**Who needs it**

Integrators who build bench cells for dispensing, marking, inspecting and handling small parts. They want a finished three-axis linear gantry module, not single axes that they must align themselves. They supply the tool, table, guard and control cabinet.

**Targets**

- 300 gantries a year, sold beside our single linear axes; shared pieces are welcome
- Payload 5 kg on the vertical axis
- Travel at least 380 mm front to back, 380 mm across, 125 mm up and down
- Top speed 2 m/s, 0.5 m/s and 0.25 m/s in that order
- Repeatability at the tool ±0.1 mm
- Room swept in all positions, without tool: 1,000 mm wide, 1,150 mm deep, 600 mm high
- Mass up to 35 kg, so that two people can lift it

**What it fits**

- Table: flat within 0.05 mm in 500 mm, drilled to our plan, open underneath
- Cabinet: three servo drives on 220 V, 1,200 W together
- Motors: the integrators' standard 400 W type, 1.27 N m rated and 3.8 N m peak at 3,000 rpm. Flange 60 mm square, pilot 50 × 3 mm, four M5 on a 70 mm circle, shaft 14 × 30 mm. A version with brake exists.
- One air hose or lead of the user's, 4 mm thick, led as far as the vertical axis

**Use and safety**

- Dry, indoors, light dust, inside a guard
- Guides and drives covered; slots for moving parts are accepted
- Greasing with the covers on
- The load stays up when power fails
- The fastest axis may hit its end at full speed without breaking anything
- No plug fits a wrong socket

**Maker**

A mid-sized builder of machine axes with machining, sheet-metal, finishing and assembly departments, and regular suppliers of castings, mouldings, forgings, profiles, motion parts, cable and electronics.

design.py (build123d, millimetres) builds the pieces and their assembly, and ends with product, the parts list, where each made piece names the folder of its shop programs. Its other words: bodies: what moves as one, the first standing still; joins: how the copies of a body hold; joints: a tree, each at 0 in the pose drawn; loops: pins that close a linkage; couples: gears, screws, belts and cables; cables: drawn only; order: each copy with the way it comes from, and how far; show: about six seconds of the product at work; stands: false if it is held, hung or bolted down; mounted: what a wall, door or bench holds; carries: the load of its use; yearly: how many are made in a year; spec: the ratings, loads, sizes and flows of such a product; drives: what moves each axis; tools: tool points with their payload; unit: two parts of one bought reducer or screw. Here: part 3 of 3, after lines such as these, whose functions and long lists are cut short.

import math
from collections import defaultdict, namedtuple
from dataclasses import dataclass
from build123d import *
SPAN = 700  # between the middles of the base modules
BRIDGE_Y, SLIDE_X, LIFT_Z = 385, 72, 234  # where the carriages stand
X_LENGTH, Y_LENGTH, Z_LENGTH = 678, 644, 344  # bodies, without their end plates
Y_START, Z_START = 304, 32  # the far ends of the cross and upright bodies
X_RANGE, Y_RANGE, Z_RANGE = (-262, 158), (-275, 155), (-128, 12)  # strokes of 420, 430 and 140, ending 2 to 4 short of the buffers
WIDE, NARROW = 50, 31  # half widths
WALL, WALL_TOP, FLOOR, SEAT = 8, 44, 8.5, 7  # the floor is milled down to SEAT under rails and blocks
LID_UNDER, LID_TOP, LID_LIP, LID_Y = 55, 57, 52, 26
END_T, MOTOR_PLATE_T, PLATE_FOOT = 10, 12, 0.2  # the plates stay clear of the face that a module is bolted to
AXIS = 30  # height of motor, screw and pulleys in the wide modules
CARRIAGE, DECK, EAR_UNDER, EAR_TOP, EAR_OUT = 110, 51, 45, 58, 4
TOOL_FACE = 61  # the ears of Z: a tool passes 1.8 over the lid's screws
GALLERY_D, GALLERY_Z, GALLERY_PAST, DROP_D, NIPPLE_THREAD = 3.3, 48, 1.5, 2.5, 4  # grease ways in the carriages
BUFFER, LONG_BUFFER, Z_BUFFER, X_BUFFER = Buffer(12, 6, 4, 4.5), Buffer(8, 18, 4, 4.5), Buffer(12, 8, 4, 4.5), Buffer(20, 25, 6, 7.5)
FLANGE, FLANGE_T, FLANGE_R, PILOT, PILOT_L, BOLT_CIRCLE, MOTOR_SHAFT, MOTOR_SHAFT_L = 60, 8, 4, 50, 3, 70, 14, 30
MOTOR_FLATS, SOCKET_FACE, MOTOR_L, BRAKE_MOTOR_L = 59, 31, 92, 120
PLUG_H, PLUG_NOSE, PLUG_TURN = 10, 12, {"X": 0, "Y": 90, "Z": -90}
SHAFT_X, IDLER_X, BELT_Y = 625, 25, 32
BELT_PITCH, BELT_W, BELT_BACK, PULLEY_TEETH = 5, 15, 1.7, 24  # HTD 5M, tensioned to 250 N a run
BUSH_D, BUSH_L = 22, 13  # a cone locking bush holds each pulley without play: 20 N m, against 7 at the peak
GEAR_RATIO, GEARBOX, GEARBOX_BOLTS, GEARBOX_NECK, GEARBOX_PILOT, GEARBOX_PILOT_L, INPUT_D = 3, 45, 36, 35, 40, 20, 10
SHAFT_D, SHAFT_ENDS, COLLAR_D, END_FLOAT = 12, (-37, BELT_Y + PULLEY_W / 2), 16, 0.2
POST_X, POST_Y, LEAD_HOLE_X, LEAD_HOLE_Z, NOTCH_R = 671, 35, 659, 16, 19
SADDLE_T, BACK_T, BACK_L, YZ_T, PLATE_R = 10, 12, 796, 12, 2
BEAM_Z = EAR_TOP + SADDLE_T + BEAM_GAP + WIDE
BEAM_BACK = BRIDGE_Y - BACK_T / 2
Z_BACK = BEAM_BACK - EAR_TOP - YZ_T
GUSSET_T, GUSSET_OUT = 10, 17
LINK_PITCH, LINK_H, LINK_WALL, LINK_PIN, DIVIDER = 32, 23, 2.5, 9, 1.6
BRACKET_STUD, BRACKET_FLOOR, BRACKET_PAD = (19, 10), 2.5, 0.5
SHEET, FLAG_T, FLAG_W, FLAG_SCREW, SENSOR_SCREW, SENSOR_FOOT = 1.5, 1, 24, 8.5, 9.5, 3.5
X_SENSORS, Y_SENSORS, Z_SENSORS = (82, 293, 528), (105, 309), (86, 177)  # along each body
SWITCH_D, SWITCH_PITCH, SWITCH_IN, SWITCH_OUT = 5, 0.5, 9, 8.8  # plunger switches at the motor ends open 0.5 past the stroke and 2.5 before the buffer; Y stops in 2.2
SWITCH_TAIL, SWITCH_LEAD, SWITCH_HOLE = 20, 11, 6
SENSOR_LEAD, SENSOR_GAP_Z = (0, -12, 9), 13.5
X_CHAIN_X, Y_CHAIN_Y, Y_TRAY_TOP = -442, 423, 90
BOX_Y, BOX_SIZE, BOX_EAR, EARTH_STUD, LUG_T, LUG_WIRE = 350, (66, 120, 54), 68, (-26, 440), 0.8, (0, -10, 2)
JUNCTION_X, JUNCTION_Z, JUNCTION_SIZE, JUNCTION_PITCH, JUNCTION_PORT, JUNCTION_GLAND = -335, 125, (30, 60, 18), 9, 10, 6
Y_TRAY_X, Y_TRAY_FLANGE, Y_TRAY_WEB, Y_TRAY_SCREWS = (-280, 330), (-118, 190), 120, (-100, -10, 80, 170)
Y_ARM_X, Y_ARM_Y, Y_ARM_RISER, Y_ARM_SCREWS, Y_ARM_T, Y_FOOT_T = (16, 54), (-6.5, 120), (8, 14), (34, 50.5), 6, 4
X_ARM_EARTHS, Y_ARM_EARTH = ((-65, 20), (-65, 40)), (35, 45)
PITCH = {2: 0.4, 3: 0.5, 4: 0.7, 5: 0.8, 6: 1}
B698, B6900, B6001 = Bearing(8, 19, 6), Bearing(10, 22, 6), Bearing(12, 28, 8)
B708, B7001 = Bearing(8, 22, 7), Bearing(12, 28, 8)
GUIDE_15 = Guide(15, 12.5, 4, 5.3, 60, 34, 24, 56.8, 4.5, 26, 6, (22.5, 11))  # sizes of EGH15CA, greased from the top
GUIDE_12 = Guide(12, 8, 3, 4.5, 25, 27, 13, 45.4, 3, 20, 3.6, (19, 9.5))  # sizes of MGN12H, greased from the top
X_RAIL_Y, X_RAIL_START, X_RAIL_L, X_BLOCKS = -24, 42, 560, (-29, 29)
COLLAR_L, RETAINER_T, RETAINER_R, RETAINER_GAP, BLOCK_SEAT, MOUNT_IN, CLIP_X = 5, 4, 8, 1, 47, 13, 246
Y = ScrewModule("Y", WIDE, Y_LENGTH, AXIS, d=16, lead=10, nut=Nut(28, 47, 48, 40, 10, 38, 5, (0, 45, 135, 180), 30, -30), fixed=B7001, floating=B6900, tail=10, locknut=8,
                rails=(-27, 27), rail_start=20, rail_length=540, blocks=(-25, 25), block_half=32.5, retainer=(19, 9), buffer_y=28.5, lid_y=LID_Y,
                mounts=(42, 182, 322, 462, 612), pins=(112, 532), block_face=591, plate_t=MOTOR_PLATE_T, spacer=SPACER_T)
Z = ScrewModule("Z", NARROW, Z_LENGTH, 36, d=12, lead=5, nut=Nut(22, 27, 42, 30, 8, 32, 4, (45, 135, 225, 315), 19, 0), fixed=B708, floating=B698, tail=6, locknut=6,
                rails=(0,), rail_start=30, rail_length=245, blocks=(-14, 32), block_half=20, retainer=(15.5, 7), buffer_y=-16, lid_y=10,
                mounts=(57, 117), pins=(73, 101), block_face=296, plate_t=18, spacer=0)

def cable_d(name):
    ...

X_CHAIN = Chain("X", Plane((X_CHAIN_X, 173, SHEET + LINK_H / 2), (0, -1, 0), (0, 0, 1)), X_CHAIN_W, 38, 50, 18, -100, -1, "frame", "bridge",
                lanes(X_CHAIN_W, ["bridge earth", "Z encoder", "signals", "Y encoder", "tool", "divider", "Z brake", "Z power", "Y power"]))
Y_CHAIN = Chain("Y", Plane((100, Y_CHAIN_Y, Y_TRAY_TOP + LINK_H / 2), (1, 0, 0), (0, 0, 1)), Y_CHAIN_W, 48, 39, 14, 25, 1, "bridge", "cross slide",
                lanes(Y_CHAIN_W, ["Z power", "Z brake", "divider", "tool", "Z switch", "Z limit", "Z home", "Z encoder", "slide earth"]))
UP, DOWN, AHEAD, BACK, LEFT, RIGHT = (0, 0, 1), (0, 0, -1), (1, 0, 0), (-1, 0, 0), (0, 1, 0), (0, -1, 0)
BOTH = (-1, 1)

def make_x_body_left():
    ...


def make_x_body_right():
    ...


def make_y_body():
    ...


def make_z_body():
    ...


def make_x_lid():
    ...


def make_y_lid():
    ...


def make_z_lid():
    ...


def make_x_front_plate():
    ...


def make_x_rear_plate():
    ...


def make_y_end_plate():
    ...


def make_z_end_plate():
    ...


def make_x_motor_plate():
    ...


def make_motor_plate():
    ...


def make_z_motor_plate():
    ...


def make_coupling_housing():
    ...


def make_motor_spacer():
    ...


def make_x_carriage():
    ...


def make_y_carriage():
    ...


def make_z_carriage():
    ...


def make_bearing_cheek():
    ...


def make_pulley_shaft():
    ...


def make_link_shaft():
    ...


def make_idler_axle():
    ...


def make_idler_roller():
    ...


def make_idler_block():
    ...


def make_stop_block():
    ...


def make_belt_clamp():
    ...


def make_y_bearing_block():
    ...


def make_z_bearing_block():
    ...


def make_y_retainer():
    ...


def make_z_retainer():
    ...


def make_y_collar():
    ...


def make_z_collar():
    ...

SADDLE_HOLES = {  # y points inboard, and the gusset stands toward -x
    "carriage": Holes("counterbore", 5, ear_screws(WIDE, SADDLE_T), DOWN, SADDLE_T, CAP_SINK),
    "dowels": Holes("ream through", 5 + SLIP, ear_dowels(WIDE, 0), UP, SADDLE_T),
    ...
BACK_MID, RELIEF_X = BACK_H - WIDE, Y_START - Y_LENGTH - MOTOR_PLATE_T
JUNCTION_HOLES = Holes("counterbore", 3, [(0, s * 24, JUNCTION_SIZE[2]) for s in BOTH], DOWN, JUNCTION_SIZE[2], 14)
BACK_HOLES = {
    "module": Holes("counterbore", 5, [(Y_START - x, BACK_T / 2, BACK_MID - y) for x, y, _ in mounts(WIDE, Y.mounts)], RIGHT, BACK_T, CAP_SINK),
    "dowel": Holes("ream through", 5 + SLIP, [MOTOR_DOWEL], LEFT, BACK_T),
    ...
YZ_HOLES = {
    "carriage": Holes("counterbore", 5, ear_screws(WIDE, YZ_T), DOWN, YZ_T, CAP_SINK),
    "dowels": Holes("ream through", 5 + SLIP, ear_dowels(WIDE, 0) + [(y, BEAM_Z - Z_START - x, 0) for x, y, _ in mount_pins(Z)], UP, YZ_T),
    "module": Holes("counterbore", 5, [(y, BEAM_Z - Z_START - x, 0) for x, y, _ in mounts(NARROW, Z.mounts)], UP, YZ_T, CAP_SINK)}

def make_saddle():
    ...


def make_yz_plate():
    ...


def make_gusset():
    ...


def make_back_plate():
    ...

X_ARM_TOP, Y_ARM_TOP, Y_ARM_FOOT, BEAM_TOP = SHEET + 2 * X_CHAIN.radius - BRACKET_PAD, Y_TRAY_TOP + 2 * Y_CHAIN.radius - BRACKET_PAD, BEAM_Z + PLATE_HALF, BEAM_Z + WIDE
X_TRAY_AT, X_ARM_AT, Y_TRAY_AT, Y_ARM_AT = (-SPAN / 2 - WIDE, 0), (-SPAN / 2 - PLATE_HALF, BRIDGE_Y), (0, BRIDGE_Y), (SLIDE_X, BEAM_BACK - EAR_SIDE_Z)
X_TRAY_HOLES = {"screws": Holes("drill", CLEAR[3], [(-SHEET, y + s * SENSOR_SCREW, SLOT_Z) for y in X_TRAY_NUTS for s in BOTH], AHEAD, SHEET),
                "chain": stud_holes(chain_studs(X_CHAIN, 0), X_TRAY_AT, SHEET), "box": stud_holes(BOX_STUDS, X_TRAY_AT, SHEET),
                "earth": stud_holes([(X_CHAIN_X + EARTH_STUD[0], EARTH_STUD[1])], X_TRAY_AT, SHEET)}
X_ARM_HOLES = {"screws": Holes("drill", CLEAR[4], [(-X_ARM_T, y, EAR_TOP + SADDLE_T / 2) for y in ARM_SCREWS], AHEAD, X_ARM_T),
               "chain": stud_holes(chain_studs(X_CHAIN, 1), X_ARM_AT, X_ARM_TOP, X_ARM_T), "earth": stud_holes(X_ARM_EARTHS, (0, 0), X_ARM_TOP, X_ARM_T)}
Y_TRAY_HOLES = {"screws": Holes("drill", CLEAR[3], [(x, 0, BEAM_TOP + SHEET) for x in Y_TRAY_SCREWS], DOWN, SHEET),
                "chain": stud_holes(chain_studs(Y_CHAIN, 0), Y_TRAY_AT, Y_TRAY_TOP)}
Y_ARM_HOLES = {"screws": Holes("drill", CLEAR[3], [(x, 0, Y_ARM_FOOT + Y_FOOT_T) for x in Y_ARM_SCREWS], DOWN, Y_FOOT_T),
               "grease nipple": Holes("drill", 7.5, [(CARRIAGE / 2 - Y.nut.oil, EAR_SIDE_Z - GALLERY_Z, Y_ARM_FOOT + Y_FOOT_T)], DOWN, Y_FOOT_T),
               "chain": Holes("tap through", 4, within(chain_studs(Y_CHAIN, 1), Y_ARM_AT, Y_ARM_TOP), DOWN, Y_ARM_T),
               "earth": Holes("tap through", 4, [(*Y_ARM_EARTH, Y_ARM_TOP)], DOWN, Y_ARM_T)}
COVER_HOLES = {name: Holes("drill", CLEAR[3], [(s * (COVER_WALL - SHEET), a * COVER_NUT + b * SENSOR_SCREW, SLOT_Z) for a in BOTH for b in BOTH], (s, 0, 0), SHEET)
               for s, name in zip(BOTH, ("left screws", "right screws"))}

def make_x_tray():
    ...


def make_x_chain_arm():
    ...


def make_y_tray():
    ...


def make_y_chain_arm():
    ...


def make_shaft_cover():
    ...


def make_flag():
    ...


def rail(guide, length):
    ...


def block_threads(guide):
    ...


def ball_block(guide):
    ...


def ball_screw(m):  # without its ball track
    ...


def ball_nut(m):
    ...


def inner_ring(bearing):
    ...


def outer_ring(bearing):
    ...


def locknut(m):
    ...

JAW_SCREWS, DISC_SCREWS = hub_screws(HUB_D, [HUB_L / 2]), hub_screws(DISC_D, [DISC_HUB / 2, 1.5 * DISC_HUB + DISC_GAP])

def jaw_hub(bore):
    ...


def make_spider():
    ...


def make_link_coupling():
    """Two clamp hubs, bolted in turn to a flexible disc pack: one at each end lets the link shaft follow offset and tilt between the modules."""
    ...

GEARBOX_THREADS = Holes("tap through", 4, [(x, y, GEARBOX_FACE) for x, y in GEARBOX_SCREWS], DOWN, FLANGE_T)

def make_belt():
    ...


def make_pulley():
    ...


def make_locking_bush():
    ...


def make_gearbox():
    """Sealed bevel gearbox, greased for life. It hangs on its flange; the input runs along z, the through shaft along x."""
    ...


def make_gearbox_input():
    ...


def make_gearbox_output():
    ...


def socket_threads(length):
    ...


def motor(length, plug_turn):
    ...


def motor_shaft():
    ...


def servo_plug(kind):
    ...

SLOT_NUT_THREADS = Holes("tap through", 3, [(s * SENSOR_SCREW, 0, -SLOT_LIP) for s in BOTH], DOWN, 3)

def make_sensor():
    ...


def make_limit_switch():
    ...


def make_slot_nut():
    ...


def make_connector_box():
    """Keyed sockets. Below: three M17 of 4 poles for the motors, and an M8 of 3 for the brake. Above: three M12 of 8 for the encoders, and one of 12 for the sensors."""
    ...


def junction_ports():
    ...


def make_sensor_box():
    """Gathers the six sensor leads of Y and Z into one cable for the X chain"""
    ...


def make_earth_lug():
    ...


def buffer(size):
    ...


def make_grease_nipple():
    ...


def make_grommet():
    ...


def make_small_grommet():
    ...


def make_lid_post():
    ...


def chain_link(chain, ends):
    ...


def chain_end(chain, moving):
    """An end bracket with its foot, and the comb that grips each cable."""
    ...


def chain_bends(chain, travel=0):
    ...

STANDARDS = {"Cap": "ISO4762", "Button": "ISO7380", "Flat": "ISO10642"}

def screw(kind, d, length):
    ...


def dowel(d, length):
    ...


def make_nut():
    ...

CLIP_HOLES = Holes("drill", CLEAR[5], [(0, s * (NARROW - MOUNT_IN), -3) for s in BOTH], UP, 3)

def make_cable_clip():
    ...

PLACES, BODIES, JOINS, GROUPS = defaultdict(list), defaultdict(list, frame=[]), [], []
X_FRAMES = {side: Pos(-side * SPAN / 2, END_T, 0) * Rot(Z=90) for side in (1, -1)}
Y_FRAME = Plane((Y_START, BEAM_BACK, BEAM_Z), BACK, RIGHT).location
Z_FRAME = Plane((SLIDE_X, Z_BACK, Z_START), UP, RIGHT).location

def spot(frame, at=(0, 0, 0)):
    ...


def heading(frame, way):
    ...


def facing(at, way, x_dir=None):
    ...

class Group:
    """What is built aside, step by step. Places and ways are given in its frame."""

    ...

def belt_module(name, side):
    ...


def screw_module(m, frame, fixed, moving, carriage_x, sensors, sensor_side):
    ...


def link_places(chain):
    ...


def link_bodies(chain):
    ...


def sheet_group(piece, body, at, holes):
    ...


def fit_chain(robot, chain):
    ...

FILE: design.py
def build_robot():
    robot = Group("robot", "frame")
    robot.take(belt_module("left", 1), UP, 100)
    robot.put("Link shaft", facing((0, END_T + SHAFT_X, AXIS), AHEAD), AHEAD, 30, "link shaft")
    robot.take(belt_module("right", -1), AHEAD, 40)
    robot.take(sheet_group("X tray", "frame", X_TRAY_AT, X_TRAY_HOLES), BACK, 30)
    robot.fasten("Button screw M3x6", X_TRAY_HOLES["screws"], Pos(*X_TRAY_AT))
    robot.put("Connector box", Pos(X_CHAIN_X, BOX_Y, SHEET))
    robot.nuts(X_TRAY_HOLES["box"], Pos(*X_TRAY_AT), BRACKET_FLOOR)
    robot.put("Earth lug", Pos(X_CHAIN_X + EARTH_STUD[0], EARTH_STUD[1], SHEET))
    robot.nuts(X_TRAY_HOLES["earth"], Pos(*X_TRAY_AT), LUG_T)

    robot.body = "bridge"
    bridge, back = Group("bridge", "bridge"), Pos(0, BRIDGE_Y, BEAM_Z - BACK_MID)
    plate = bridge.put("Back plate", back)
    bridge.press("Small grommet", BACK_HOLES["switch lead"], plate, back)
    bridge.press("Dowel 5x16", BACK_HOLES["saddle dowels"], plate, back, -8)
    saddles = [Pos(s * SPAN / 2, BRIDGE_Y, EAR_TOP) * Rot(Z=90 * s) for s in BOTH]
    for s, name, saddle in zip(BOTH, ("left", "right"), saddles):  # one bracket, turned round on the right
        bridge.put("Gusset", back * Pos(s * (SPAN / 2 + GUSSET_OUT + GUSSET_T / 2), -s * BACK_T / 2, 0) * Rot(Z=90 + 90 * s), (0, -s, 0))
        bridge.fasten("Cap screw M5x16", BACK_HOLES[f"{name} gusset"], back)
        bridge.put("Saddle", saddle, DOWN)
        bridge.fasten("Cap screw M5x16", SADDLE_HOLES["bridge"], saddle)
    robot.take(bridge, UP, 60)
    for saddle in saddles:
        robot.fasten("Cap screw M5x16", SADDLE_HOLES["carriage"], saddle)
    seats = DISC_SCREWS["seat"]
    for hub in PLACES["Link coupling"]:  # clamped last: the dowels have squared the bridge, and a run from end to end has set the right module parallel
        robot.fasten("Cap screw M4x14", seats._replace(at=seats.at[1:]), hub, body="link shaft")
    cover = Pos(0, END_T + SHAFT_X, 0)
    robot.put("Shaft cover", cover, body="frame")
    for screws in COVER_HOLES.values():
        robot.fasten("Button screw M3x6", screws, cover, body="frame")
    robot.take(screw_module(Y, Y_FRAME, "bridge", "cross slide", Y_START - SLIDE_X, Y_SENSORS, 1), RIGHT, 100)
    robot.fasten("Cap screw M5x14", BACK_HOLES["module"], back)
    junction = facing((JUNCTION_X, BRIDGE_Y + BACK_T / 2, JUNCTION_Z), LEFT, AHEAD)
    robot.put("Sensor box", junction, LEFT)
    robot.fasten("Cap screw M3x10", JUNCTION_HOLES, junction)
    robot.take(sheet_group("X chain arm", "bridge", X_ARM_AT, X_ARM_HOLES), BACK, 90)
    robot.fasten("Button screw M4x10", X_ARM_HOLES["screws"], Pos(*X_ARM_AT))
    robot.put_all("Earth lug", [Pos(*X_ARM_AT) * Pos(*at, X_ARM_TOP) * Rot(Z=180 * k) for k, at in enumerate(X_ARM_EARTHS)], travel=15)
    robot.nuts(X_ARM_HOLES["earth"], Pos(*X_ARM_AT), LUG_T)
    robot.take(sheet_group("Y tray", "bridge", Y_TRAY_AT, Y_TRAY_HOLES), UP, 100)
    robot.fasten("Button screw M3x8", Y_TRAY_HOLES["screws"], Pos(*Y_TRAY_AT))

    robot.body = "cross slide"
    upright = screw_module(Z, Z_FRAME, "cross slide", "lift", LIFT_Z - Z_START, Z_SENSORS, -1)
    upright.put("Cable clip", Pos(CLIP_X, 0, 0), DOWN)
    upright.fasten("Button screw M5x10", CLIP_HOLES, Pos(CLIP_X, 0, 0))
    upright.frame = Y_FRAME * Pos(Y_START - SLIDE_X, 0, EAR_TOP)
    upright.put("YZ plate", way=DOWN)
    upright.fasten("Cap screw M5x14", YZ_HOLES["module"])
    robot.take(upright, RIGHT, 60)
    robot.fasten("Cap screw M5x16", YZ_HOLES["carriage"], upright.frame)
    arm, lug = Group("Y chain arm", "cross slide", Pos(*Y_ARM_AT)), facing((*Y_ARM_EARTH, Y_ARM_TOP - Y_ARM_T), DOWN, LEFT)
    arm.put("Y chain arm")
    arm.put("Earth lug", lug, DOWN, 15)
    arm.put("Button screw M4x6", lug * Pos(Z=LUG_T), DOWN, 15)
    robot.take(arm, UP, 40)
    robot.fasten("Button screw M3x10", Y_ARM_HOLES["screws"], arm.frame)

    for chain in (X_CHAIN, Y_CHAIN):
        fit_chain(robot, chain)
    robot.fasten("Button screw M4x8", Y_ARM_HOLES["chain"], arm.frame, BRACKET_FLOOR)
    for robot.body, holes, at in (("frame", X_TRAY_HOLES, X_TRAY_AT), ("bridge", X_ARM_HOLES, X_ARM_AT), ("bridge", Y_TRAY_HOLES, Y_TRAY_AT)):
        robot.nuts(holes["chain"], Pos(*at), BRACKET_FLOOR)
    return GROUPS + robot.steps


# ================================================================ cables, from the connector box outward
# The ties that hold them along the modules are left out
def run(body, name, corners):
    """Points along straight runs, joined by bends of a little over three diameters."""
    corners = [Vector(c) for c in corners]
    ways = [(b - a).normalized() for a, b in zip(corners, corners[1:])]
    points = [(corners[0], ways[0])]
    for corner, a, b in zip(corners[1:], ways, ways[1:]):
        back = 3.05 * cable_d(name) * math.tan(math.radians(a.get_angle(b)) / 2)
        points += [(corner - a * back, a), (corner + b * back, b)] if back > 0.05 else [(corner, b)]
    points.append((corners[-1], ways[-1]))
    return [[body, [round(v, 2) for v in at], [round(v, 3) for v in way]] for at, way in points]


def lane(chain, name, place, x):
    return spot(place, (x, chain.lanes[name], 0))


def through_chain(chain, name):
    return [[body, lane(chain, name, place, LINK_PITCH / 2), heading(place, AHEAD)] for place, body in zip(link_places(chain), link_bodies(chain))]


def lay_cables():
    def named(names, piece, at):
        return dict(zip(names, [spot(place, at) for place in PLACES[piece]]))

    nose = (PLUG_NOSE, 0, PLUG_H / 2)
    ends = {**named(["X power", "Y power", "Z power"], "Motor plug", nose),
            **named(["X encoder", "Y encoder", "Z encoder"], "Encoder plug", nose),
            **named(["Z brake"], "Brake plug", nose),
            **named(["X limit", "X home", "X rear limit", "Y limit", "Y home", "Z limit", "Z home"], "Slot sensor", SENSOR_LEAD),
            **named(["earth", "bridge earth", "onward", "slide earth"], "Earth lug", LUG_WIRE),
            **named(["Y switch", "Z switch"], "Limit switch", (0, 0, -SWITCH_TAIL)),
            **named(["signals"], "Sensor box", (0, 0, JUNCTION_SIZE[2] + JUNCTION_GLAND))}
    glands = dict(zip(["Y switch", "Z home", "Z limit", "Z switch", "Y home", "Y limit"], [spot(PLACES["Sensor box"][0], at) for at in junction_ports()]))
    inward = {m.name: [spot(frame, (m.block_face + SWITCH_LEAD, -m.buffer_y, z)) for z in (-out, m.axis)] for m, frame, out in ((Y, Y_FRAME, BACK_T + JUNCTION_PORT), (Z, Z_FRAME, 12))}
    box_front, box_rear, low, wall, ways = BOX_Y - BOX_SIZE[1] / 2, BOX_Y + BOX_SIZE[1] / 2, SHEET + LINK_H / 2, -SPAN / 2 - WIDE, {}
    for name, x in (("X power", wall - 14), ("X encoder", wall - 22)):  # the encoder's swings out past the power plug
        px, py, pz = ends[name]
        ways[name] = run("frame", name, [(x, box_rear, SHEET + 4), (x, py - 90, SHEET + 4), (x, py - 35, pz), (px, py - 9.7, pz), ends[name]])
    for k, (name, dy, dz) in enumerate((("X limit", -2.2, -1), ("X home", 0, 2), ("X rear limit", 2.2, -1))):  # across the floor, under the gearbox's standing neck
        sx, sy, _ = ends[name]
        x, y, z, foot, flat = wall - 12 - 3.4 * k, END_T + LEAD_HOLE_X + dy, LEAD_HOLE_Z + dz, 1.5 + 2.9 * k, END_T + LEAD_HOLE_X + 1.5 * dy
        ways[name] = run("frame", name, [(x, box_rear, z), (x, y, z), (wall + 12, y, z), (wall + 32, flat, FLOOR), (wall + 68, flat, FLOOR), (wall + 88, y, z),
                                         (sx + 2 + 3.4 * k, y, z), (sx + 2 + 3.4 * k, y - 35, foot), (sx, y - 90, foot), (sx, sy, foot), ends[name]])
    under, top, behind = X_ARM_TOP + 4.5, link_places(Y_CHAIN)[-1].position.Z, Z_BACK + 3.6

    def up_to_plug(name, x, z0, z1):
        return [(SLIDE_X + x, behind, z0), (SLIDE_X + x, behind, z1), (ends[name][0], behind, ends[name][2])]

    upright = {"Z power": (66, [(66, 372, top), *up_to_plug("Z power", -5.4, 230, 370)]),
               "Z brake": (58, [(58, 388, 208), *up_to_plug("Z brake", 0.3, 246, 400)]),
               "Z encoder": (32, [(32, 387, 218), (78, 340, 246), *up_to_plug("Z encoder", 5.6, 259, 430)]),
               "Z switch": (52, [(52, 374, top), (*inward["Z"][0][:2], 235), *inward["Z"]]),
               "slide earth": (84, [(72, 430, ends["slide earth"][2]), (72, *ends["slide earth"][1:])]),
               "Z limit": (47, [(47, 326, 184), (ends["Z limit"][0], 326, 190), (ends["Z limit"][0], 304, 190), (ends["Z limit"][0], 304, ends["Z limit"][2])]),
               "Z home": (42, [(42, 316, 188), (ends["Z home"][0], 316, ends["Z home"][2])])}

    def to_cross_slide(name, start, lands):
        """Onto the tray at x = lands, along it and through the Y chain."""
        into, out = lane(Y_CHAIN, name, Y_CHAIN.plane.location, -26), lane(Y_CHAIN, name, link_places(Y_CHAIN)[-1], 26)
        turn, corners = upright[name]
        tray = [(lands, into[1], Y_TRAY_TOP + 4), (into[0] - 70, into[1], Y_TRAY_TOP + 4), (into[0] - 25, into[1], into[2]), into]
        return run("bridge", name, start + tray) + through_chain(Y_CHAIN, name) + run("cross slide", name, [out, (turn, out[1], top), *corners, ends[name]])

    for name in filter(ends.get, X_CHAIN.lanes):
        x, rear, (ex, ey, ez) = X_CHAIN_X + X_CHAIN.lanes[name], BRIDGE_Y + 72 - X_CHAIN.lanes[name], ends[name]
        out = lane(X_CHAIN, name, link_places(X_CHAIN)[-1], 26)
        way = run("frame", name, [(x, box_front, low), lane(X_CHAIN, name, X_CHAIN.plane.location, -26)]) + through_chain(X_CHAIN, name)
        bridge = [out, (x, out[1] + 11, out[2]), (x, out[1] + 23, under)]  # under the Y motor
        round_gusset = [(-385, rear, under), (-345, rear, under + 10)]
        if name in ("Y power", "Y encoder"):
            way += run("bridge", name, bridge + [(ex, ey, under), ends[name]])
        elif name == "bridge earth":
            way += run("bridge", name, bridge + [(ex, ey - 25, ez), ends[name]])
            ways["slide earth"] = to_cross_slide("slide earth", [ends["onward"], (ex, rear + 2, under), *[(a, b + 2, c) for a, b, c in round_gusset]], Y_TRAY_X[0] - 8)
        elif name == "signals":
            way += run("bridge", name, bridge + [(x, rear, under), round_gusset[0], (ex, rear, ez), ends[name]])
        else:
            way += to_cross_slide(name, bridge + [(x, rear, under), *round_gusset], Y_TRAY_X[0] - 10 - 4 * (name == "Z power"))
        ways[name] = way
    for name in ("Z switch", "Z limit", "Z home"):  # from the sensor box, over the motor's cables
        gx, gy, gz = glands[name]
        ways[name] = to_cross_slide(name, [glands[name], (gx + 30, gy, gz), (gx + 65, Y_CHAIN_Y + Y_CHAIN.lanes[name], gz - 12)], gx + 120)
    ways["Y switch"] = run("bridge", "Y switch", [glands["Y switch"], *inward["Y"], ends["Y switch"]])
    for k, name in enumerate(("Y limit", "Y home")):  # down between saddle and tray, and along under the back plate
        (gx, gy, gz), (ex, _, ez), y, z = glands[name], ends[name], BRIDGE_Y + 2 - 4 * k, BEAM_Z - BACK_MID - 1.7
        x, dip = gx + 23 + 4 * k, z - 4 + 4 * k
        ways[name] = run("bridge", name, [glands[name], (x, gy, gz), (x, gy, dip), (gx + 45, gy, dip), (gx + 85, y, dip), (gx + 125, y, z), (ex - 25, y, z), (ex, y, ez), ends[name]])
    ways["earth"] = run("frame", "earth", [(ends["earth"][0], box_rear, ends["earth"][2]), ends["earth"]])
    return [{"name": name, "d": cable_d(name), "finish": "green-yellow rubber" if "earth" in name else "black rubber", "through": way} for name, way in ways.items()]


# ================================================================ motion
def hinge(name, on, at, axis):
    return {"name": name, "type": "hinge", "on": on, "moves": name, "at": at, "axis": axis}


def chain_hinges(chain):
    bodies = [chain.fixed] + link_bodies(chain)
    return [{**hinge(name, on, spot(place), heading(place, RIGHT)), "range": [-bend, chain.bend - bend], "limp": True}
            for on, name, place, bend in zip(bodies, bodies[1:], link_places(chain), chain_bends(chain))]


def traverse(start, end, seconds):
    """X and Y move together, slowly at both ends, and the chains roll with them."""
    count, steps = math.ceil(max(abs(b - a) for a, b in zip(start, end)) / (LINK_PITCH / 7)), []
    clock = [seconds * math.acos(1 - 2 * k / count) / math.pi for k in range(count + 1)]
    for k in range(1, count + 1):
        move = {}
        for chain, a, b in zip((X_CHAIN, Y_CHAIN), start, end):
            move[chain.name] = travel = a + (b - a) * k / count
            move.update({name: now - drawn for name, now, drawn in zip(link_bodies(chain), chain_bends(chain, travel), chain_bends(chain))})
        steps.append({"move": move, "seconds": round(clock[k] - clock[k - 1], 3), "steady": True})
    return steps


def pick_and_place():
    home, pick, place = (0, 0), (-200, -220), (100, 110)
    dip = [{"move": {"Z": -110}, "seconds": 0.75}, {"move": {"Z": 0}, "seconds": 0.75}]
    return traverse(home, pick, 1.3) + dip + traverse(pick, place, 1.7) + dip + traverse(place, home, 0.9)


# ================================================================ parts list
def made(names, material, finish):
    return {name: {"folder": name.lower().replace(" ", "_"), "material": material, "finish": finish} for name in names}


MADE = {
    **made(["X body left", "X body right", "Y body", "Z body", "X lid", "Y lid", "Z lid"], "aluminium 6063-T6", "aluminium"),
    **made(["X carriage", "Y carriage", "Z carriage", "X front plate", "X rear plate", "Y end plate", "Z end plate", "X motor plate", "Motor plate", "Z motor plate", "Bearing cheek", "Idler block",
            "Stop block", "Idler roller", "Belt clamp", "Y bearing block", "Z bearing block", "Saddle", "Gusset", "Back plate", "Y chain arm"], "aluminium 6061-T6", "aluminium"),
    **made(["Coupling housing", "Motor spacer", "YZ plate"], "aluminium 6061-T6", "black anodised"),
    **made(["Pulley shaft", "Link shaft", "Idler axle", "Y collar", "Z collar"], "steel C45", "blackened steel"),
    **made(["Y retainer", "Z retainer"], "structural steel S355", "blackened steel"),
    **made(["X tray", "Y tray", "Shaft cover"], "steel DC01", "black paint"),
    **made(["Flag"], "steel DC01", "blackened steel"),
    **made(["X chain arm"], "mild steel S235", "zinc steel")}


def bought(name, material, finish, grams=None, threads=()):
    return {"bought": name, "material": material, "finish": finish, **({"grams": grams} if grams else {}), **({"threads": list(threads)} if threads else {})}


def thread(male, d, pitch, z0, z1):
    return {"male": male, "d": d, "pitch": pitch, "from": [0, 0, z0], "to": [0, 0, z1]}


def tapped(holes):
    return [{"male": False, "d": holes.d, "pitch": PITCH[holes.d], "from": list(p), "to": list(Vector(p) + Vector(holes.way) * holes.depth)} for p in holes.at]


def parts_list():
    motors, jaws = "AC servo motor 60 frame, 220 V 400 W, 1.27 Nm, 17-bit absolute encoder", "jaw coupling 30 x 35, clamp hubs"
    gearbox = f"sealed spiral bevel gearbox size {GEARBOX}, {GEAR_RATIO}:1, through shaft, greased for life, 4.5 Nm rated, 11 Nm peak, 600 N radial"
    pieces = {
        **MADE,
        "X rail": bought(f"linear guide 15, rail {X_RAIL_L} with two ball blocks", "steel", "steel"),
        "X block": bought(f"linear guide 15, rail {X_RAIL_L} with two ball blocks", "steel", "steel", 150, tapped(block_threads(GUIDE_15))),
        "Belt": bought(f"open toothed belt HTD 5M, {BELT_W} wide, cut to 1320, polyurethane with steel cords", "TPU", "black rubber", 80),
        "Pulley": bought(f"toothed pulley HTD 5M, {PULLEY_TEETH} teeth, bore {BUSH_D}", "aluminium", "aluminium"),
        "Locking bush": bought(f"cone clamp bush {SHAFT_D} x {BUSH_D} x {BUSH_L}, keyless, 20 Nm", "steel", "steel"),
        "Gearbox": bought(gearbox, "aluminium", "aluminium", 430, tapped(GEARBOX_THREADS)),
        "Gearbox input": bought(gearbox, "steel", "steel"),
        "Gearbox output": bought(gearbox, "steel", "steel"),
        "Link coupling": bought("flexible disc coupling 34 x 27, clamp hubs, bores 12, 6 Nm rated, 12 Nm peak", "aluminium", "aluminium", threads=tapped(DISC_SCREWS["thread"])),
        **dict.fromkeys(["Motor hub", "Gearbox hub", "Y screw hub", "Z screw hub"], bought(jaws, "aluminium", "aluminium", threads=tapped(JAW_SCREWS["thread"]))),
        "Spider": bought(jaws, "TPU", "green plastic"),
        "Motor plug": bought("angled servo plug, keyed, 4 poles", "PA6-GF30", "black plastic", 8),
        "Brake plug": bought("angled servo plug, keyed, 2 poles", "PA6-GF30", "black plastic", 8),
        "Encoder plug": bought("angled servo plug, keyed, 7 poles", "PA6-GF30", "black plastic", 8),
        "Slot sensor": bought("slot photo sensor 24 V, 5 mm gap, normally closed", "PBT-GF30", "black plastic", 8),
        "Limit switch": bought("plunger limit switch M5x0.5 with locknut and cable sleeve, 24 V, opens after 0.3 of 5 mm travel", "steel", "steel", 2, [thread(True, SWITCH_D, SWITCH_PITCH, 0, -SWITCH_IN)]),
        "Slot nut": bought("twin slot nut M3 at 19", "steel", "zinc steel", threads=tapped(SLOT_NUT_THREADS)),
        "Connector box": bought("connector box 250 V 10 A with split cable glands, earth bar and keyed sockets: 3 x M17 4-pole, M8 3-pole, 3 x M12 8-pole, M12 12-pole; keys of like sockets 60 degrees apart", "PA6-GF30 V0", "black plastic", 380),
        "Sensor box": bought("sensor junction box 24 V, six ways, with cable glands", "PA6-GF30", "black plastic", 45),
        "Earth lug": bought("ring terminal M4 for the earth wire", "copper", "zinc steel"),
        "Grease nipple": bought("funnel grease nipple M4", "steel", "zinc steel", threads=[thread(True, 4, PITCH[4], 0, -NIPPLE_THREAD)]),
        "Grommet": bought("cable grommet 10 x 8", "rubber", "black rubber"),
        "Small grommet": bought("cable grommet 6 x 3", "rubber", "black rubber"),
        "Lid post": bought(f"hexagon spacer M4 x {LID_UNDER - FLOOR}, male and female", "steel", "zinc steel", threads=[thread(True, 4, 0.7, 0, -6), thread(False, 4, 0.7, LID_UNDER - FLOOR, LID_UNDER - FLOOR - 8)]),
        "Cable clip": bought("cable saddle clip 18 x 7", "PA6", "black plastic"),
        "Dowel 4x12": {"bought": "ISO2338 4x12"}, "Dowel 5x16": {"bought": "ISO2338 5x16"}, "Nut": {"bought": "ISO4032 M4"},
        "Stud": {"bought": "STUD M4x8"}, "Long stud": {"bought": "STUD M4x10"}}
    for name, size, grams in (("Buffer", BUFFER, 2), ("Long buffer", LONG_BUFFER, 3), ("Z buffer", Z_BUFFER, 3), ("X buffer", X_BUFFER, 15)):
        pieces[name] = bought(f"polyurethane buffer {size.d} x {size.length}, 90 Shore A, on a stud M{size.stud}", "steel", "black rubber", grams, [thread(True, size.stud, PITCH[size.stud], 0, -size.stud_length)])
    for axis, name, length, grams in (("X", motors, MOTOR_L, 1100), ("Y", motors, MOTOR_L, 1100), ("Z", f"{motors}, 24 V holding brake", BRAKE_MOTOR_L, 1500)):
        pieces[f"{axis} motor"] = bought(name, "aluminium", "black paint", grams, tapped(socket_threads(length)))
        pieces[f"{axis} motor shaft"] = bought(name, "steel", "steel")
    for m in (Y, Z):
        guide, spindle = f"linear guide 12, rail {m.rail_length} with two ball blocks", f"ball screw {m.d} x {m.lead}, ends machined, with preloaded flange nut"
        pieces[f"{m.name} rail"], pieces[f"{m.name} block"] = bought(guide, "steel", "steel"), bought(guide, "steel", "steel", 54, tapped(block_threads(GUIDE_12)))
        pieces[f"{m.name} ball screw"] = bought(spindle, "steel", "steel", threads=[thread(True, m.fixed.bore, 1, m.thread_end, m.block_face + 2)])
        pieces[f"{m.name} ball nut"] = bought(spindle, "steel", "steel")
        pieces[f"{m.name} locknut"] = bought(f"precision locknut M{m.fixed.bore}x1", "steel", "blackened steel", threads=[thread(False, m.fixed.bore, 1, 0, m.locknut)])
    for chain in (X_CHAIN, Y_CHAIN):
        for part in ("outer link", "inner link", "anchor", "end"):
            pieces[f"{chain.name} chain {part}"] = bought(f"cable chain {chain.width} wide, radius {chain.radius}, with end brackets", "PA6-GF30", "black plastic")
    for which in ("Inner", "Outer"):
        pieces.update({f"{which} ring {size}": {"bought": f"BEARING {size}"} for size in (698, 6900, 6001)})
        pieces.update({f"{which} ring {size}": bought(f"angular-contact ball bearing {size} P5, sealed", "steel", "steel") for size in (708, 7001)})
    for name in PLACES:
        kind, *_, size = f"{name} ".split(" ")[:3]
        if kind in STANDARDS:
            pieces[name] = {"bought": f"{STANDARDS[kind]} {size}", **({"finish": "zinc steel"} if kind == "Button" else {})}
    return pieces


def copies(name, piece):
    return [place * piece for place in PLACES[name]]


ORDER = build_robot()

if __name__ == "__main__":
    assembly = Compound(children=[
        *copies("X body left", make_x_body_left()),  # X body left
        *copies("X body right", make_x_body_right()),  # X body right
        *copies("Y body", make_y_body()),  # Y body
        *copies("Z body", make_z_body()),  # Z body
        *copies("X lid", make_x_lid()),  # X lid

        *copies("Y lid", make_y_lid()),  # Y lid
        *copies("Z lid", make_z_lid()),  # Z lid
        *copies("X carriage", make_x_carriage()),  # X carriage
        *copies("Y carriage", make_y_carriage()),  # Y carriage
        *copies("Z carriage", make_z_carriage()),  # Z carriage
        *copies("X front plate", make_x_front_plate()),  # X front plate
        *copies("X rear plate", make_x_rear_plate()),  # X rear plate
        *copies("Y end plate", make_y_end_plate()),  # Y end plate
        *copies("Z end plate", make_z_end_plate()),  # Z end plate
        *copies("Motor plate", make_motor_plate()),  # Motor plate
        *copies("Bearing cheek", make_bearing_cheek()),  # Bearing cheek
        *copies("X motor plate", make_x_motor_plate()),  # X motor plate
        *copies("Coupling housing", make_coupling_housing()),  # Coupling housing
        *copies("Motor spacer", make_motor_spacer()),  # Motor spacer
        *copies("Idler block", make_idler_block()),  # Idler block
        *copies("Stop block", make_stop_block()),  # Stop block
        *copies("Idler roller", make_idler_roller()),  # Idler roller
        *copies("Belt clamp", make_belt_clamp()),  # Belt clamp
        *copies("Y bearing block", make_y_bearing_block()),  # Y bearing block
        *copies("Z bearing block", make_z_bearing_block()),  # Z bearing block
        *copies("Saddle", make_saddle()),  # Saddle
        *copies("Gusset", make_gusset()),  # Gusset
        *copies("Back plate", make_back_plate()),  # Back plate
        *copies("Y chain arm", make_y_chain_arm()),  # Y chain arm
        *copies("Z motor plate", make_z_motor_plate()),  # Z motor plate
        *copies("YZ plate", make_yz_plate()),  # YZ plate
        *copies("Pulley shaft", make_pulley_shaft()),  # Pulley shaft
        *copies("Link shaft", make_link_shaft()),  # Link shaft
        *copies("Idler axle", make_idler_axle()),  # Idler axle
        *copies("Y collar", make_y_collar()),  # Y collar
        *copies("Z collar", make_z_collar()),  # Z collar
        *copies("Y retainer", make_y_retainer()),  # Y retainer
        *copies("Z retainer", make_z_retainer()),  # Z retainer
        *copies("X tray", make_x_tray()),  # X tray
        *copies("Y tray", make_y_tray()),  # Y tray
        *copies("Shaft cover", make_shaft_cover()),  # Shaft cover
        *copies("Flag", make_flag()),  # Flag
        *copies("X chain arm", make_x_chain_arm()),  # X chain arm
        *copies("X rail", rail(GUIDE_15, X_RAIL_L)),  # X rail
        *copies("X block", ball_block(GUIDE_15)),  # X block
        *copies("Belt", make_belt()),  # Belt
        *copies("Pulley", make_pulley()),  # Pulley
        *copies("Gearbox", make_gearbox()),  # Gearbox
        *copies("Gearbox input", make_gearbox_input()),  # Gearbox input
        *copies("Gearbox output", make_gearbox_output()),  # Gearbox output
        *copies("Gearbox hub", jaw_hub(INPUT_D)),  # Gearbox hub
        *copies("Locking bush", make_locking_bush()),  # Locking bush
        *copies("Link coupling", make_link_coupling()),  # Link coupling
        *copies("Motor hub", jaw_hub(MOTOR_SHAFT)),  # Motor hub
        *copies("Spider", make_spider()),  # Spider
        *copies("Motor plug", servo_plug("Motor plug")),  # Motor plug
        *copies("Brake plug", servo_plug("Brake plug")),  # Brake plug
        *copies("Encoder plug", servo_plug("Encoder plug")),  # Encoder plug
        *copies("Slot sensor", make_sensor()),  # Slot sensor
        *copies("Limit switch", make_limit_switch()),  # Limit switch
        *copies("Slot nut", make_slot_nut()),  # Slot nut
        *copies("Connector box", make_connector_box()),  # Connector box
        *copies("Sensor box", make_sensor_box()),  # Sensor box
        *copies("Earth lug", make_earth_lug()),  # Earth lug
        *copies("Buffer", buffer(BUFFER)),  # Buffer
        *copies("Long buffer", buffer(LONG_BUFFER)),  # Long buffer
        *copies("X buffer", buffer(X_BUFFER)),  # X buffer
        *copies("Z buffer", buffer(Z_BUFFER)),  # Z buffer
        *copies("Grease nipple", make_grease_nipple()),  # Grease nipple
        *copies("Grommet", make_grommet()),  # Grommet
        *copies("Small grommet", make_small_grommet()),  # Small grommet
        *copies("Lid post", make_lid_post()),  # Lid post
        *copies("Cable clip", make_cable_clip()),  # Cable clip
        *copies("Dowel 4x12", dowel(4, 12)),  # Dowel 4x12
        *copies("Dowel 5x16", dowel(5, 16)),  # Dowel 5x16
        *copies("Nut", make_nut()),  # Nut
        *copies("Stud", dowel(4, 8)),  # Stud
        *copies("Long stud", dowel(4, 10)),  # Long stud
        *copies("X motor", motor(MOTOR_L, PLUG_TURN["X"])),  # X motor
        *copies("X motor shaft", motor_shaft()),  # X motor shaft
        *copies("Y motor", motor(MOTOR_L, PLUG_TURN["Y"])),  # Y motor
        *copies("Y motor shaft", motor_shaft()),  # Y motor shaft
        *copies("Z motor", motor(BRAKE_MOTOR_L, PLUG_TURN["Z"])),  # Z motor
        *copies("Z motor shaft", motor_shaft()),  # Z motor shaft
        *copies("Y rail", rail(GUIDE_12, Y.rail_length)),  # Y rail
        *copies("Y block", ball_block(GUIDE_12)),  # Y block
        *copies("Y ball screw", ball_screw(Y)),  # Y ball screw
        *copies("Y ball nut", ball_nut(Y)),  # Y ball nut
        *copies("Y locknut", locknut(Y)),  # Y locknut
        *copies("Y screw hub", jaw_hub(Y.tail)),  # Y screw hub
        *copies("Z rail", rail(GUIDE_12, Z.rail_length)),  # Z rail
        *copies("Z block", ball_block(GUIDE_12)),  # Z block
        *copies("Z ball screw", ball_screw(Z)),  # Z ball screw
        *copies("Z ball nut", ball_nut(Z)),  # Z ball nut
        *copies("Z locknut", locknut(Z)),  # Z locknut
        *copies("Z screw hub", jaw_hub(Z.tail)),  # Z screw hub
        *copies("X chain outer link", chain_link(X_CHAIN, "eye")),  # X chain outer link
        *copies("X chain inner link", chain_link(X_CHAIN, "pin")),  # X chain inner link
        *copies("X chain anchor", chain_end(X_CHAIN, False)),  # X chain anchor
        *copies("X chain end", chain_end(X_CHAIN, True)),  # X chain end
        *copies("Y chain outer link", chain_link(Y_CHAIN, "eye")),  # Y chain outer link
        *copies("Y chain inner link", chain_link(Y_CHAIN, "pin")),  # Y chain inner link
        *copies("Y chain anchor", chain_end(Y_CHAIN, False)),  # Y chain anchor
        *copies("Y chain end", chain_end(Y_CHAIN, True)),  # Y chain end
        *copies("Inner ring 698", inner_ring(B698)),  # Inner ring 698
        *copies("Inner ring 6900", inner_ring(B6900)),  # Inner ring 6900
        *copies("Inner ring 6001", inner_ring(B6001)),  # Inner ring 6001
        *copies("Inner ring 708", inner_ring(B708)),  # Inner ring 708
        *copies("Inner ring 7001", inner_ring(B7001)),  # Inner ring 7001
        *copies("Outer ring 698", outer_ring(B698)),  # Outer ring 698
        *copies("Outer ring 6900", outer_ring(B6900)),  # Outer ring 6900
        *copies("Outer ring 6001", outer_ring(B6001)),  # Outer ring 6001
        *copies("Outer ring 708", outer_ring(B708)),  # Outer ring 708
        *copies("Outer ring 7001", outer_ring(B7001)),  # Outer ring 7001
        *copies("Button screw M3x10", screw("Button", 3, 10)),  # Button screw M3x10
        *copies("Button screw M3x16", screw("Button", 3, 16)),  # Button screw M3x16
        *copies("Button screw M3x6", screw("Button", 3, 6)),  # Button screw M3x6
        *copies("Button screw M3x8", screw("Button", 3, 8)),  # Button screw M3x8
        *copies("Button screw M4x10", screw("Button", 4, 10)),  # Button screw M4x10
        *copies("Button screw M4x20", screw("Button", 4, 20)),  # Button screw M4x20
        *copies("Button screw M4x6", screw("Button", 4, 6)),  # Button screw M4x6
        *copies("Button screw M4x8", screw("Button", 4, 8)),  # Button screw M4x8
        *copies("Button screw M5x10", screw("Button", 5, 10)),  # Button screw M5x10
        *copies("Button screw M5x16", screw("Button", 5, 16)),  # Button screw M5x16
        *copies("Button screw M5x30", screw("Button", 5, 30)),  # Button screw M5x30
        *copies("Cap screw M2x12", screw("Cap", 2, 12)),  # Cap screw M2x12
        *copies("Cap screw M3x10", screw("Cap", 3, 10)),  # Cap screw M3x10
        *copies("Cap screw M3x30", screw("Cap", 3, 30)),  # Cap screw M3x30
        *copies("Cap screw M3x8", screw("Cap", 3, 8)),  # Cap screw M3x8
        *copies("Cap screw M4x10", screw("Cap", 4, 10)),  # Cap screw M4x10
        *copies("Cap screw M4x14", screw("Cap", 4, 14)),  # Cap screw M4x14
        *copies("Cap screw M4x16", screw("Cap", 4, 16)),  # Cap screw M4x16
        *copies("Cap screw M5x14", screw("Cap", 5, 14)),  # Cap screw M5x14
        *copies("Cap screw M5x16", screw("Cap", 5, 16)),  # Cap screw M5x16
        *copies("Cap screw M5x20", screw("Cap", 5, 20)),  # Cap screw M5x20
        *copies("Cap screw M5x30", screw("Cap", 5, 30)),  # Cap screw M5x30
        *copies("Cap screw M5x80", screw("Cap", 5, 80)),  # Cap screw M5x80
        *copies("Flat screw M4x16", screw("Flat", 4, 16)),  # Flat screw M4x16
    ])

# Supply. Servo drives, controller and safety relay stand in a cabinet of their own; its eight leads plug into the connector box, where no plug fits another's socket.
#   220 V, three phases from each drive, 2.8 A rated and 8.4 A peak: "X power", "Y power", "Z power", screened 4 x 0.5 mm2, each on a 10 A socket for U, V, W and a leading earth.
#   24 V, 0.3 A from the Z drive's brake output: "Z brake", 2 x 0.25 mm2 on the M8 socket, releases the spring-applied brake.
#   5 V, 0.2 A from each drive: "X encoder", "Y encoder", "Z encoder", three screened pairs, each on 6 of a socket's 8 poles.
#   24 V, 35 mA each from the cabinet's supply: seven slot sensors ("... home", "... limit") and two plunger switches ("Y switch", "Z switch"), normally closed, to the drives' inputs,
#   on 11 of a socket's 12 poles. Those of Y and Z meet in the sensor box and go on in "signals", 8 x 0.14 mm2.
#   The stop button acts through a two-channel relay: the drives first brake the axes; 0.3 s later it drops the Z brake and takes their torque off.
#   After a trip or a loss of mains each drive shorts its motor's phases, so that X cannot coast freely.
#   Each drive trips on its motor's overload and has a 6 A breaker. The Z drive's torque is limited to 150 %, which its bearings and their block bear.
#   "earth", "bridge earth" and "slide earth" bond the frame, the bridge and the cross slide to the box's earth bar, each at a lug of its own on bare metal.
#   All that runs in a chain is TPE chain cable made for a moving bend of 5 diameters: 35 for the thickest, in chains of radius 38 and 48.
# Ends of X. The controller slows it to 500 mm/s for the last 20 mm, and checks the encoder against the home sensor at each pass. Should the bridge still run in at 2 m/s,
#   its 44 J go into two buffers, at about 9.5 mm and 4.7 kN each, and through the dowelled stop blocks into the floors; nothing else meets before 10 mm.
# Blocks and ball nuts are greased at the carriages' nipples every 100 km, with the lids on.
# Every screw goes in with medium thread locker; those of the retainers are drawn down crosswise to 0.5 N m. The gantry runs inside its user's guard.
product = {
    "name": "XYZ gantry of linear modules, 100 / 100 / 62",
    "yearly": 300,
    "pieces": parts_list(),
    "bodies": dict(BODIES),
    "joins": JOINS,
    "joints": [
        {"name": "X", "type": "slide", "on": "frame", "moves": "bridge", "at": [0, BRIDGE_Y, AXIS], "axis": [0, 1, 0], "range": X_RANGE},
        {"name": "Y", "type": "slide", "on": "bridge", "moves": "cross slide", "at": [SLIDE_X, BEAM_BACK - Y.axis, BEAM_Z], "axis": [1, 0, 0], "range": Y_RANGE},
        {"name": "Z", "type": "slide", "on": "cross slide", "moves": "lift", "at": [SLIDE_X, Z_BACK - Z.axis, LIFT_Z], "axis": [0, 0, 1], "range": Z_RANGE},
        hinge("link shaft", "frame", [0, END_T + SHAFT_X, AXIS], [-1, 0, 0]),
        hinge("X rotor", "frame", spot(X_FRAMES[1], (X_LENGTH, 0, AXIS)), [0, 1, 0]),
        hinge("left idler", "frame", spot(X_FRAMES[1], (IDLER_X, BELT_Y, AXIS)), [-1, 0, 0]),
        hinge("right idler", "frame", spot(X_FRAMES[-1], (IDLER_X, -BELT_Y, AXIS)), [-1, 0, 0]),
        hinge("Y screw", "bridge", spot(Y_FRAME, (Y.block_face, 0, Y.axis)), [-1, 0, 0]),
        hinge("Z screw", "cross slide", spot(Z_FRAME, (Z.block_face, 0, Z.axis)), [0, 0, -1]),
        *chain_hinges(X_CHAIN), *chain_hinges(Y_CHAIN)],
    "loops": [{"between": [link_bodies(c)[-1], c.moving], "at": spot(link_places(c)[-1]), "axis": list(c.plane.y_dir)} for c in (X_CHAIN, Y_CHAIN)],
    "couples": [
        *[{"follows": "link shaft", "drive": "X", "ratio": 360 / (PULLEY_TEETH * BELT_PITCH), "between": [f"Pulley-{k}", f"X carriage-{k}"], "belt": f"Belt-{k}"} for k in (1, 2)],
        {"follows": "X rotor", "drive": "link shaft", "ratio": GEAR_RATIO, "between": ["Gearbox input-1", "Gearbox output-1"], "unit": True},
        {"follows": "left idler", "drive": "link shaft", "between": ["Idler roller-1", "Pulley-1"], "belt": "Belt-1"},
        {"follows": "right idler", "drive": "link shaft", "between": ["Idler roller-2", "Pulley-2"], "belt": "Belt-2"},
        *[{"follows": f"{m.name} screw", "drive": m.name, "ratio": 360 / m.lead, "between": [f"{m.name} ball screw-1", f"{m.name} ball nut-1"], "unit": True} for m in (Y, Z)]],
    "drives": [  # 1.27 N m rated and 3.8 N m peak at 3000 rpm, at 90 % efficiency; 40, 10 and 5 mm a motor turn
        {"joint": "X", "by": ["X motor-1", "X motor shaft-1"], "rated": 180, "peak": 535, "speed": 2000},
        {"joint": "Y", "by": ["Y motor-1", "Y motor shaft-1"], "rated": 715, "peak": 2140, "speed": 500},
        {"joint": "Z", "by": ["Z motor-1", "Z motor shaft-1"], "rated": 1400, "peak": 4200, "speed": 250, "brake": True}],  # the peak is the motor's; its drive is set to 2100
    "tools": [{"on": "Z carriage-1", "at": [SLIDE_X, Z_BACK - TOOL_FACE, LIFT_Z], "payload_kg": 5}],
    "cables": lay_cables(),
    "order": ORDER,
    "show": pick_and_place(),
    "carries": [{"on": ["Z carriage-1"], "newtons": 50}],
    "stands": False,
    "mounted": ["X body left-1", "X body right-1"],  # each on eight M5 screws and two dowels from under the table; the right one is pinned once it is set parallel
    "spec": {"grams": 32000,
             "volts": 220, "watts": 1200},
}
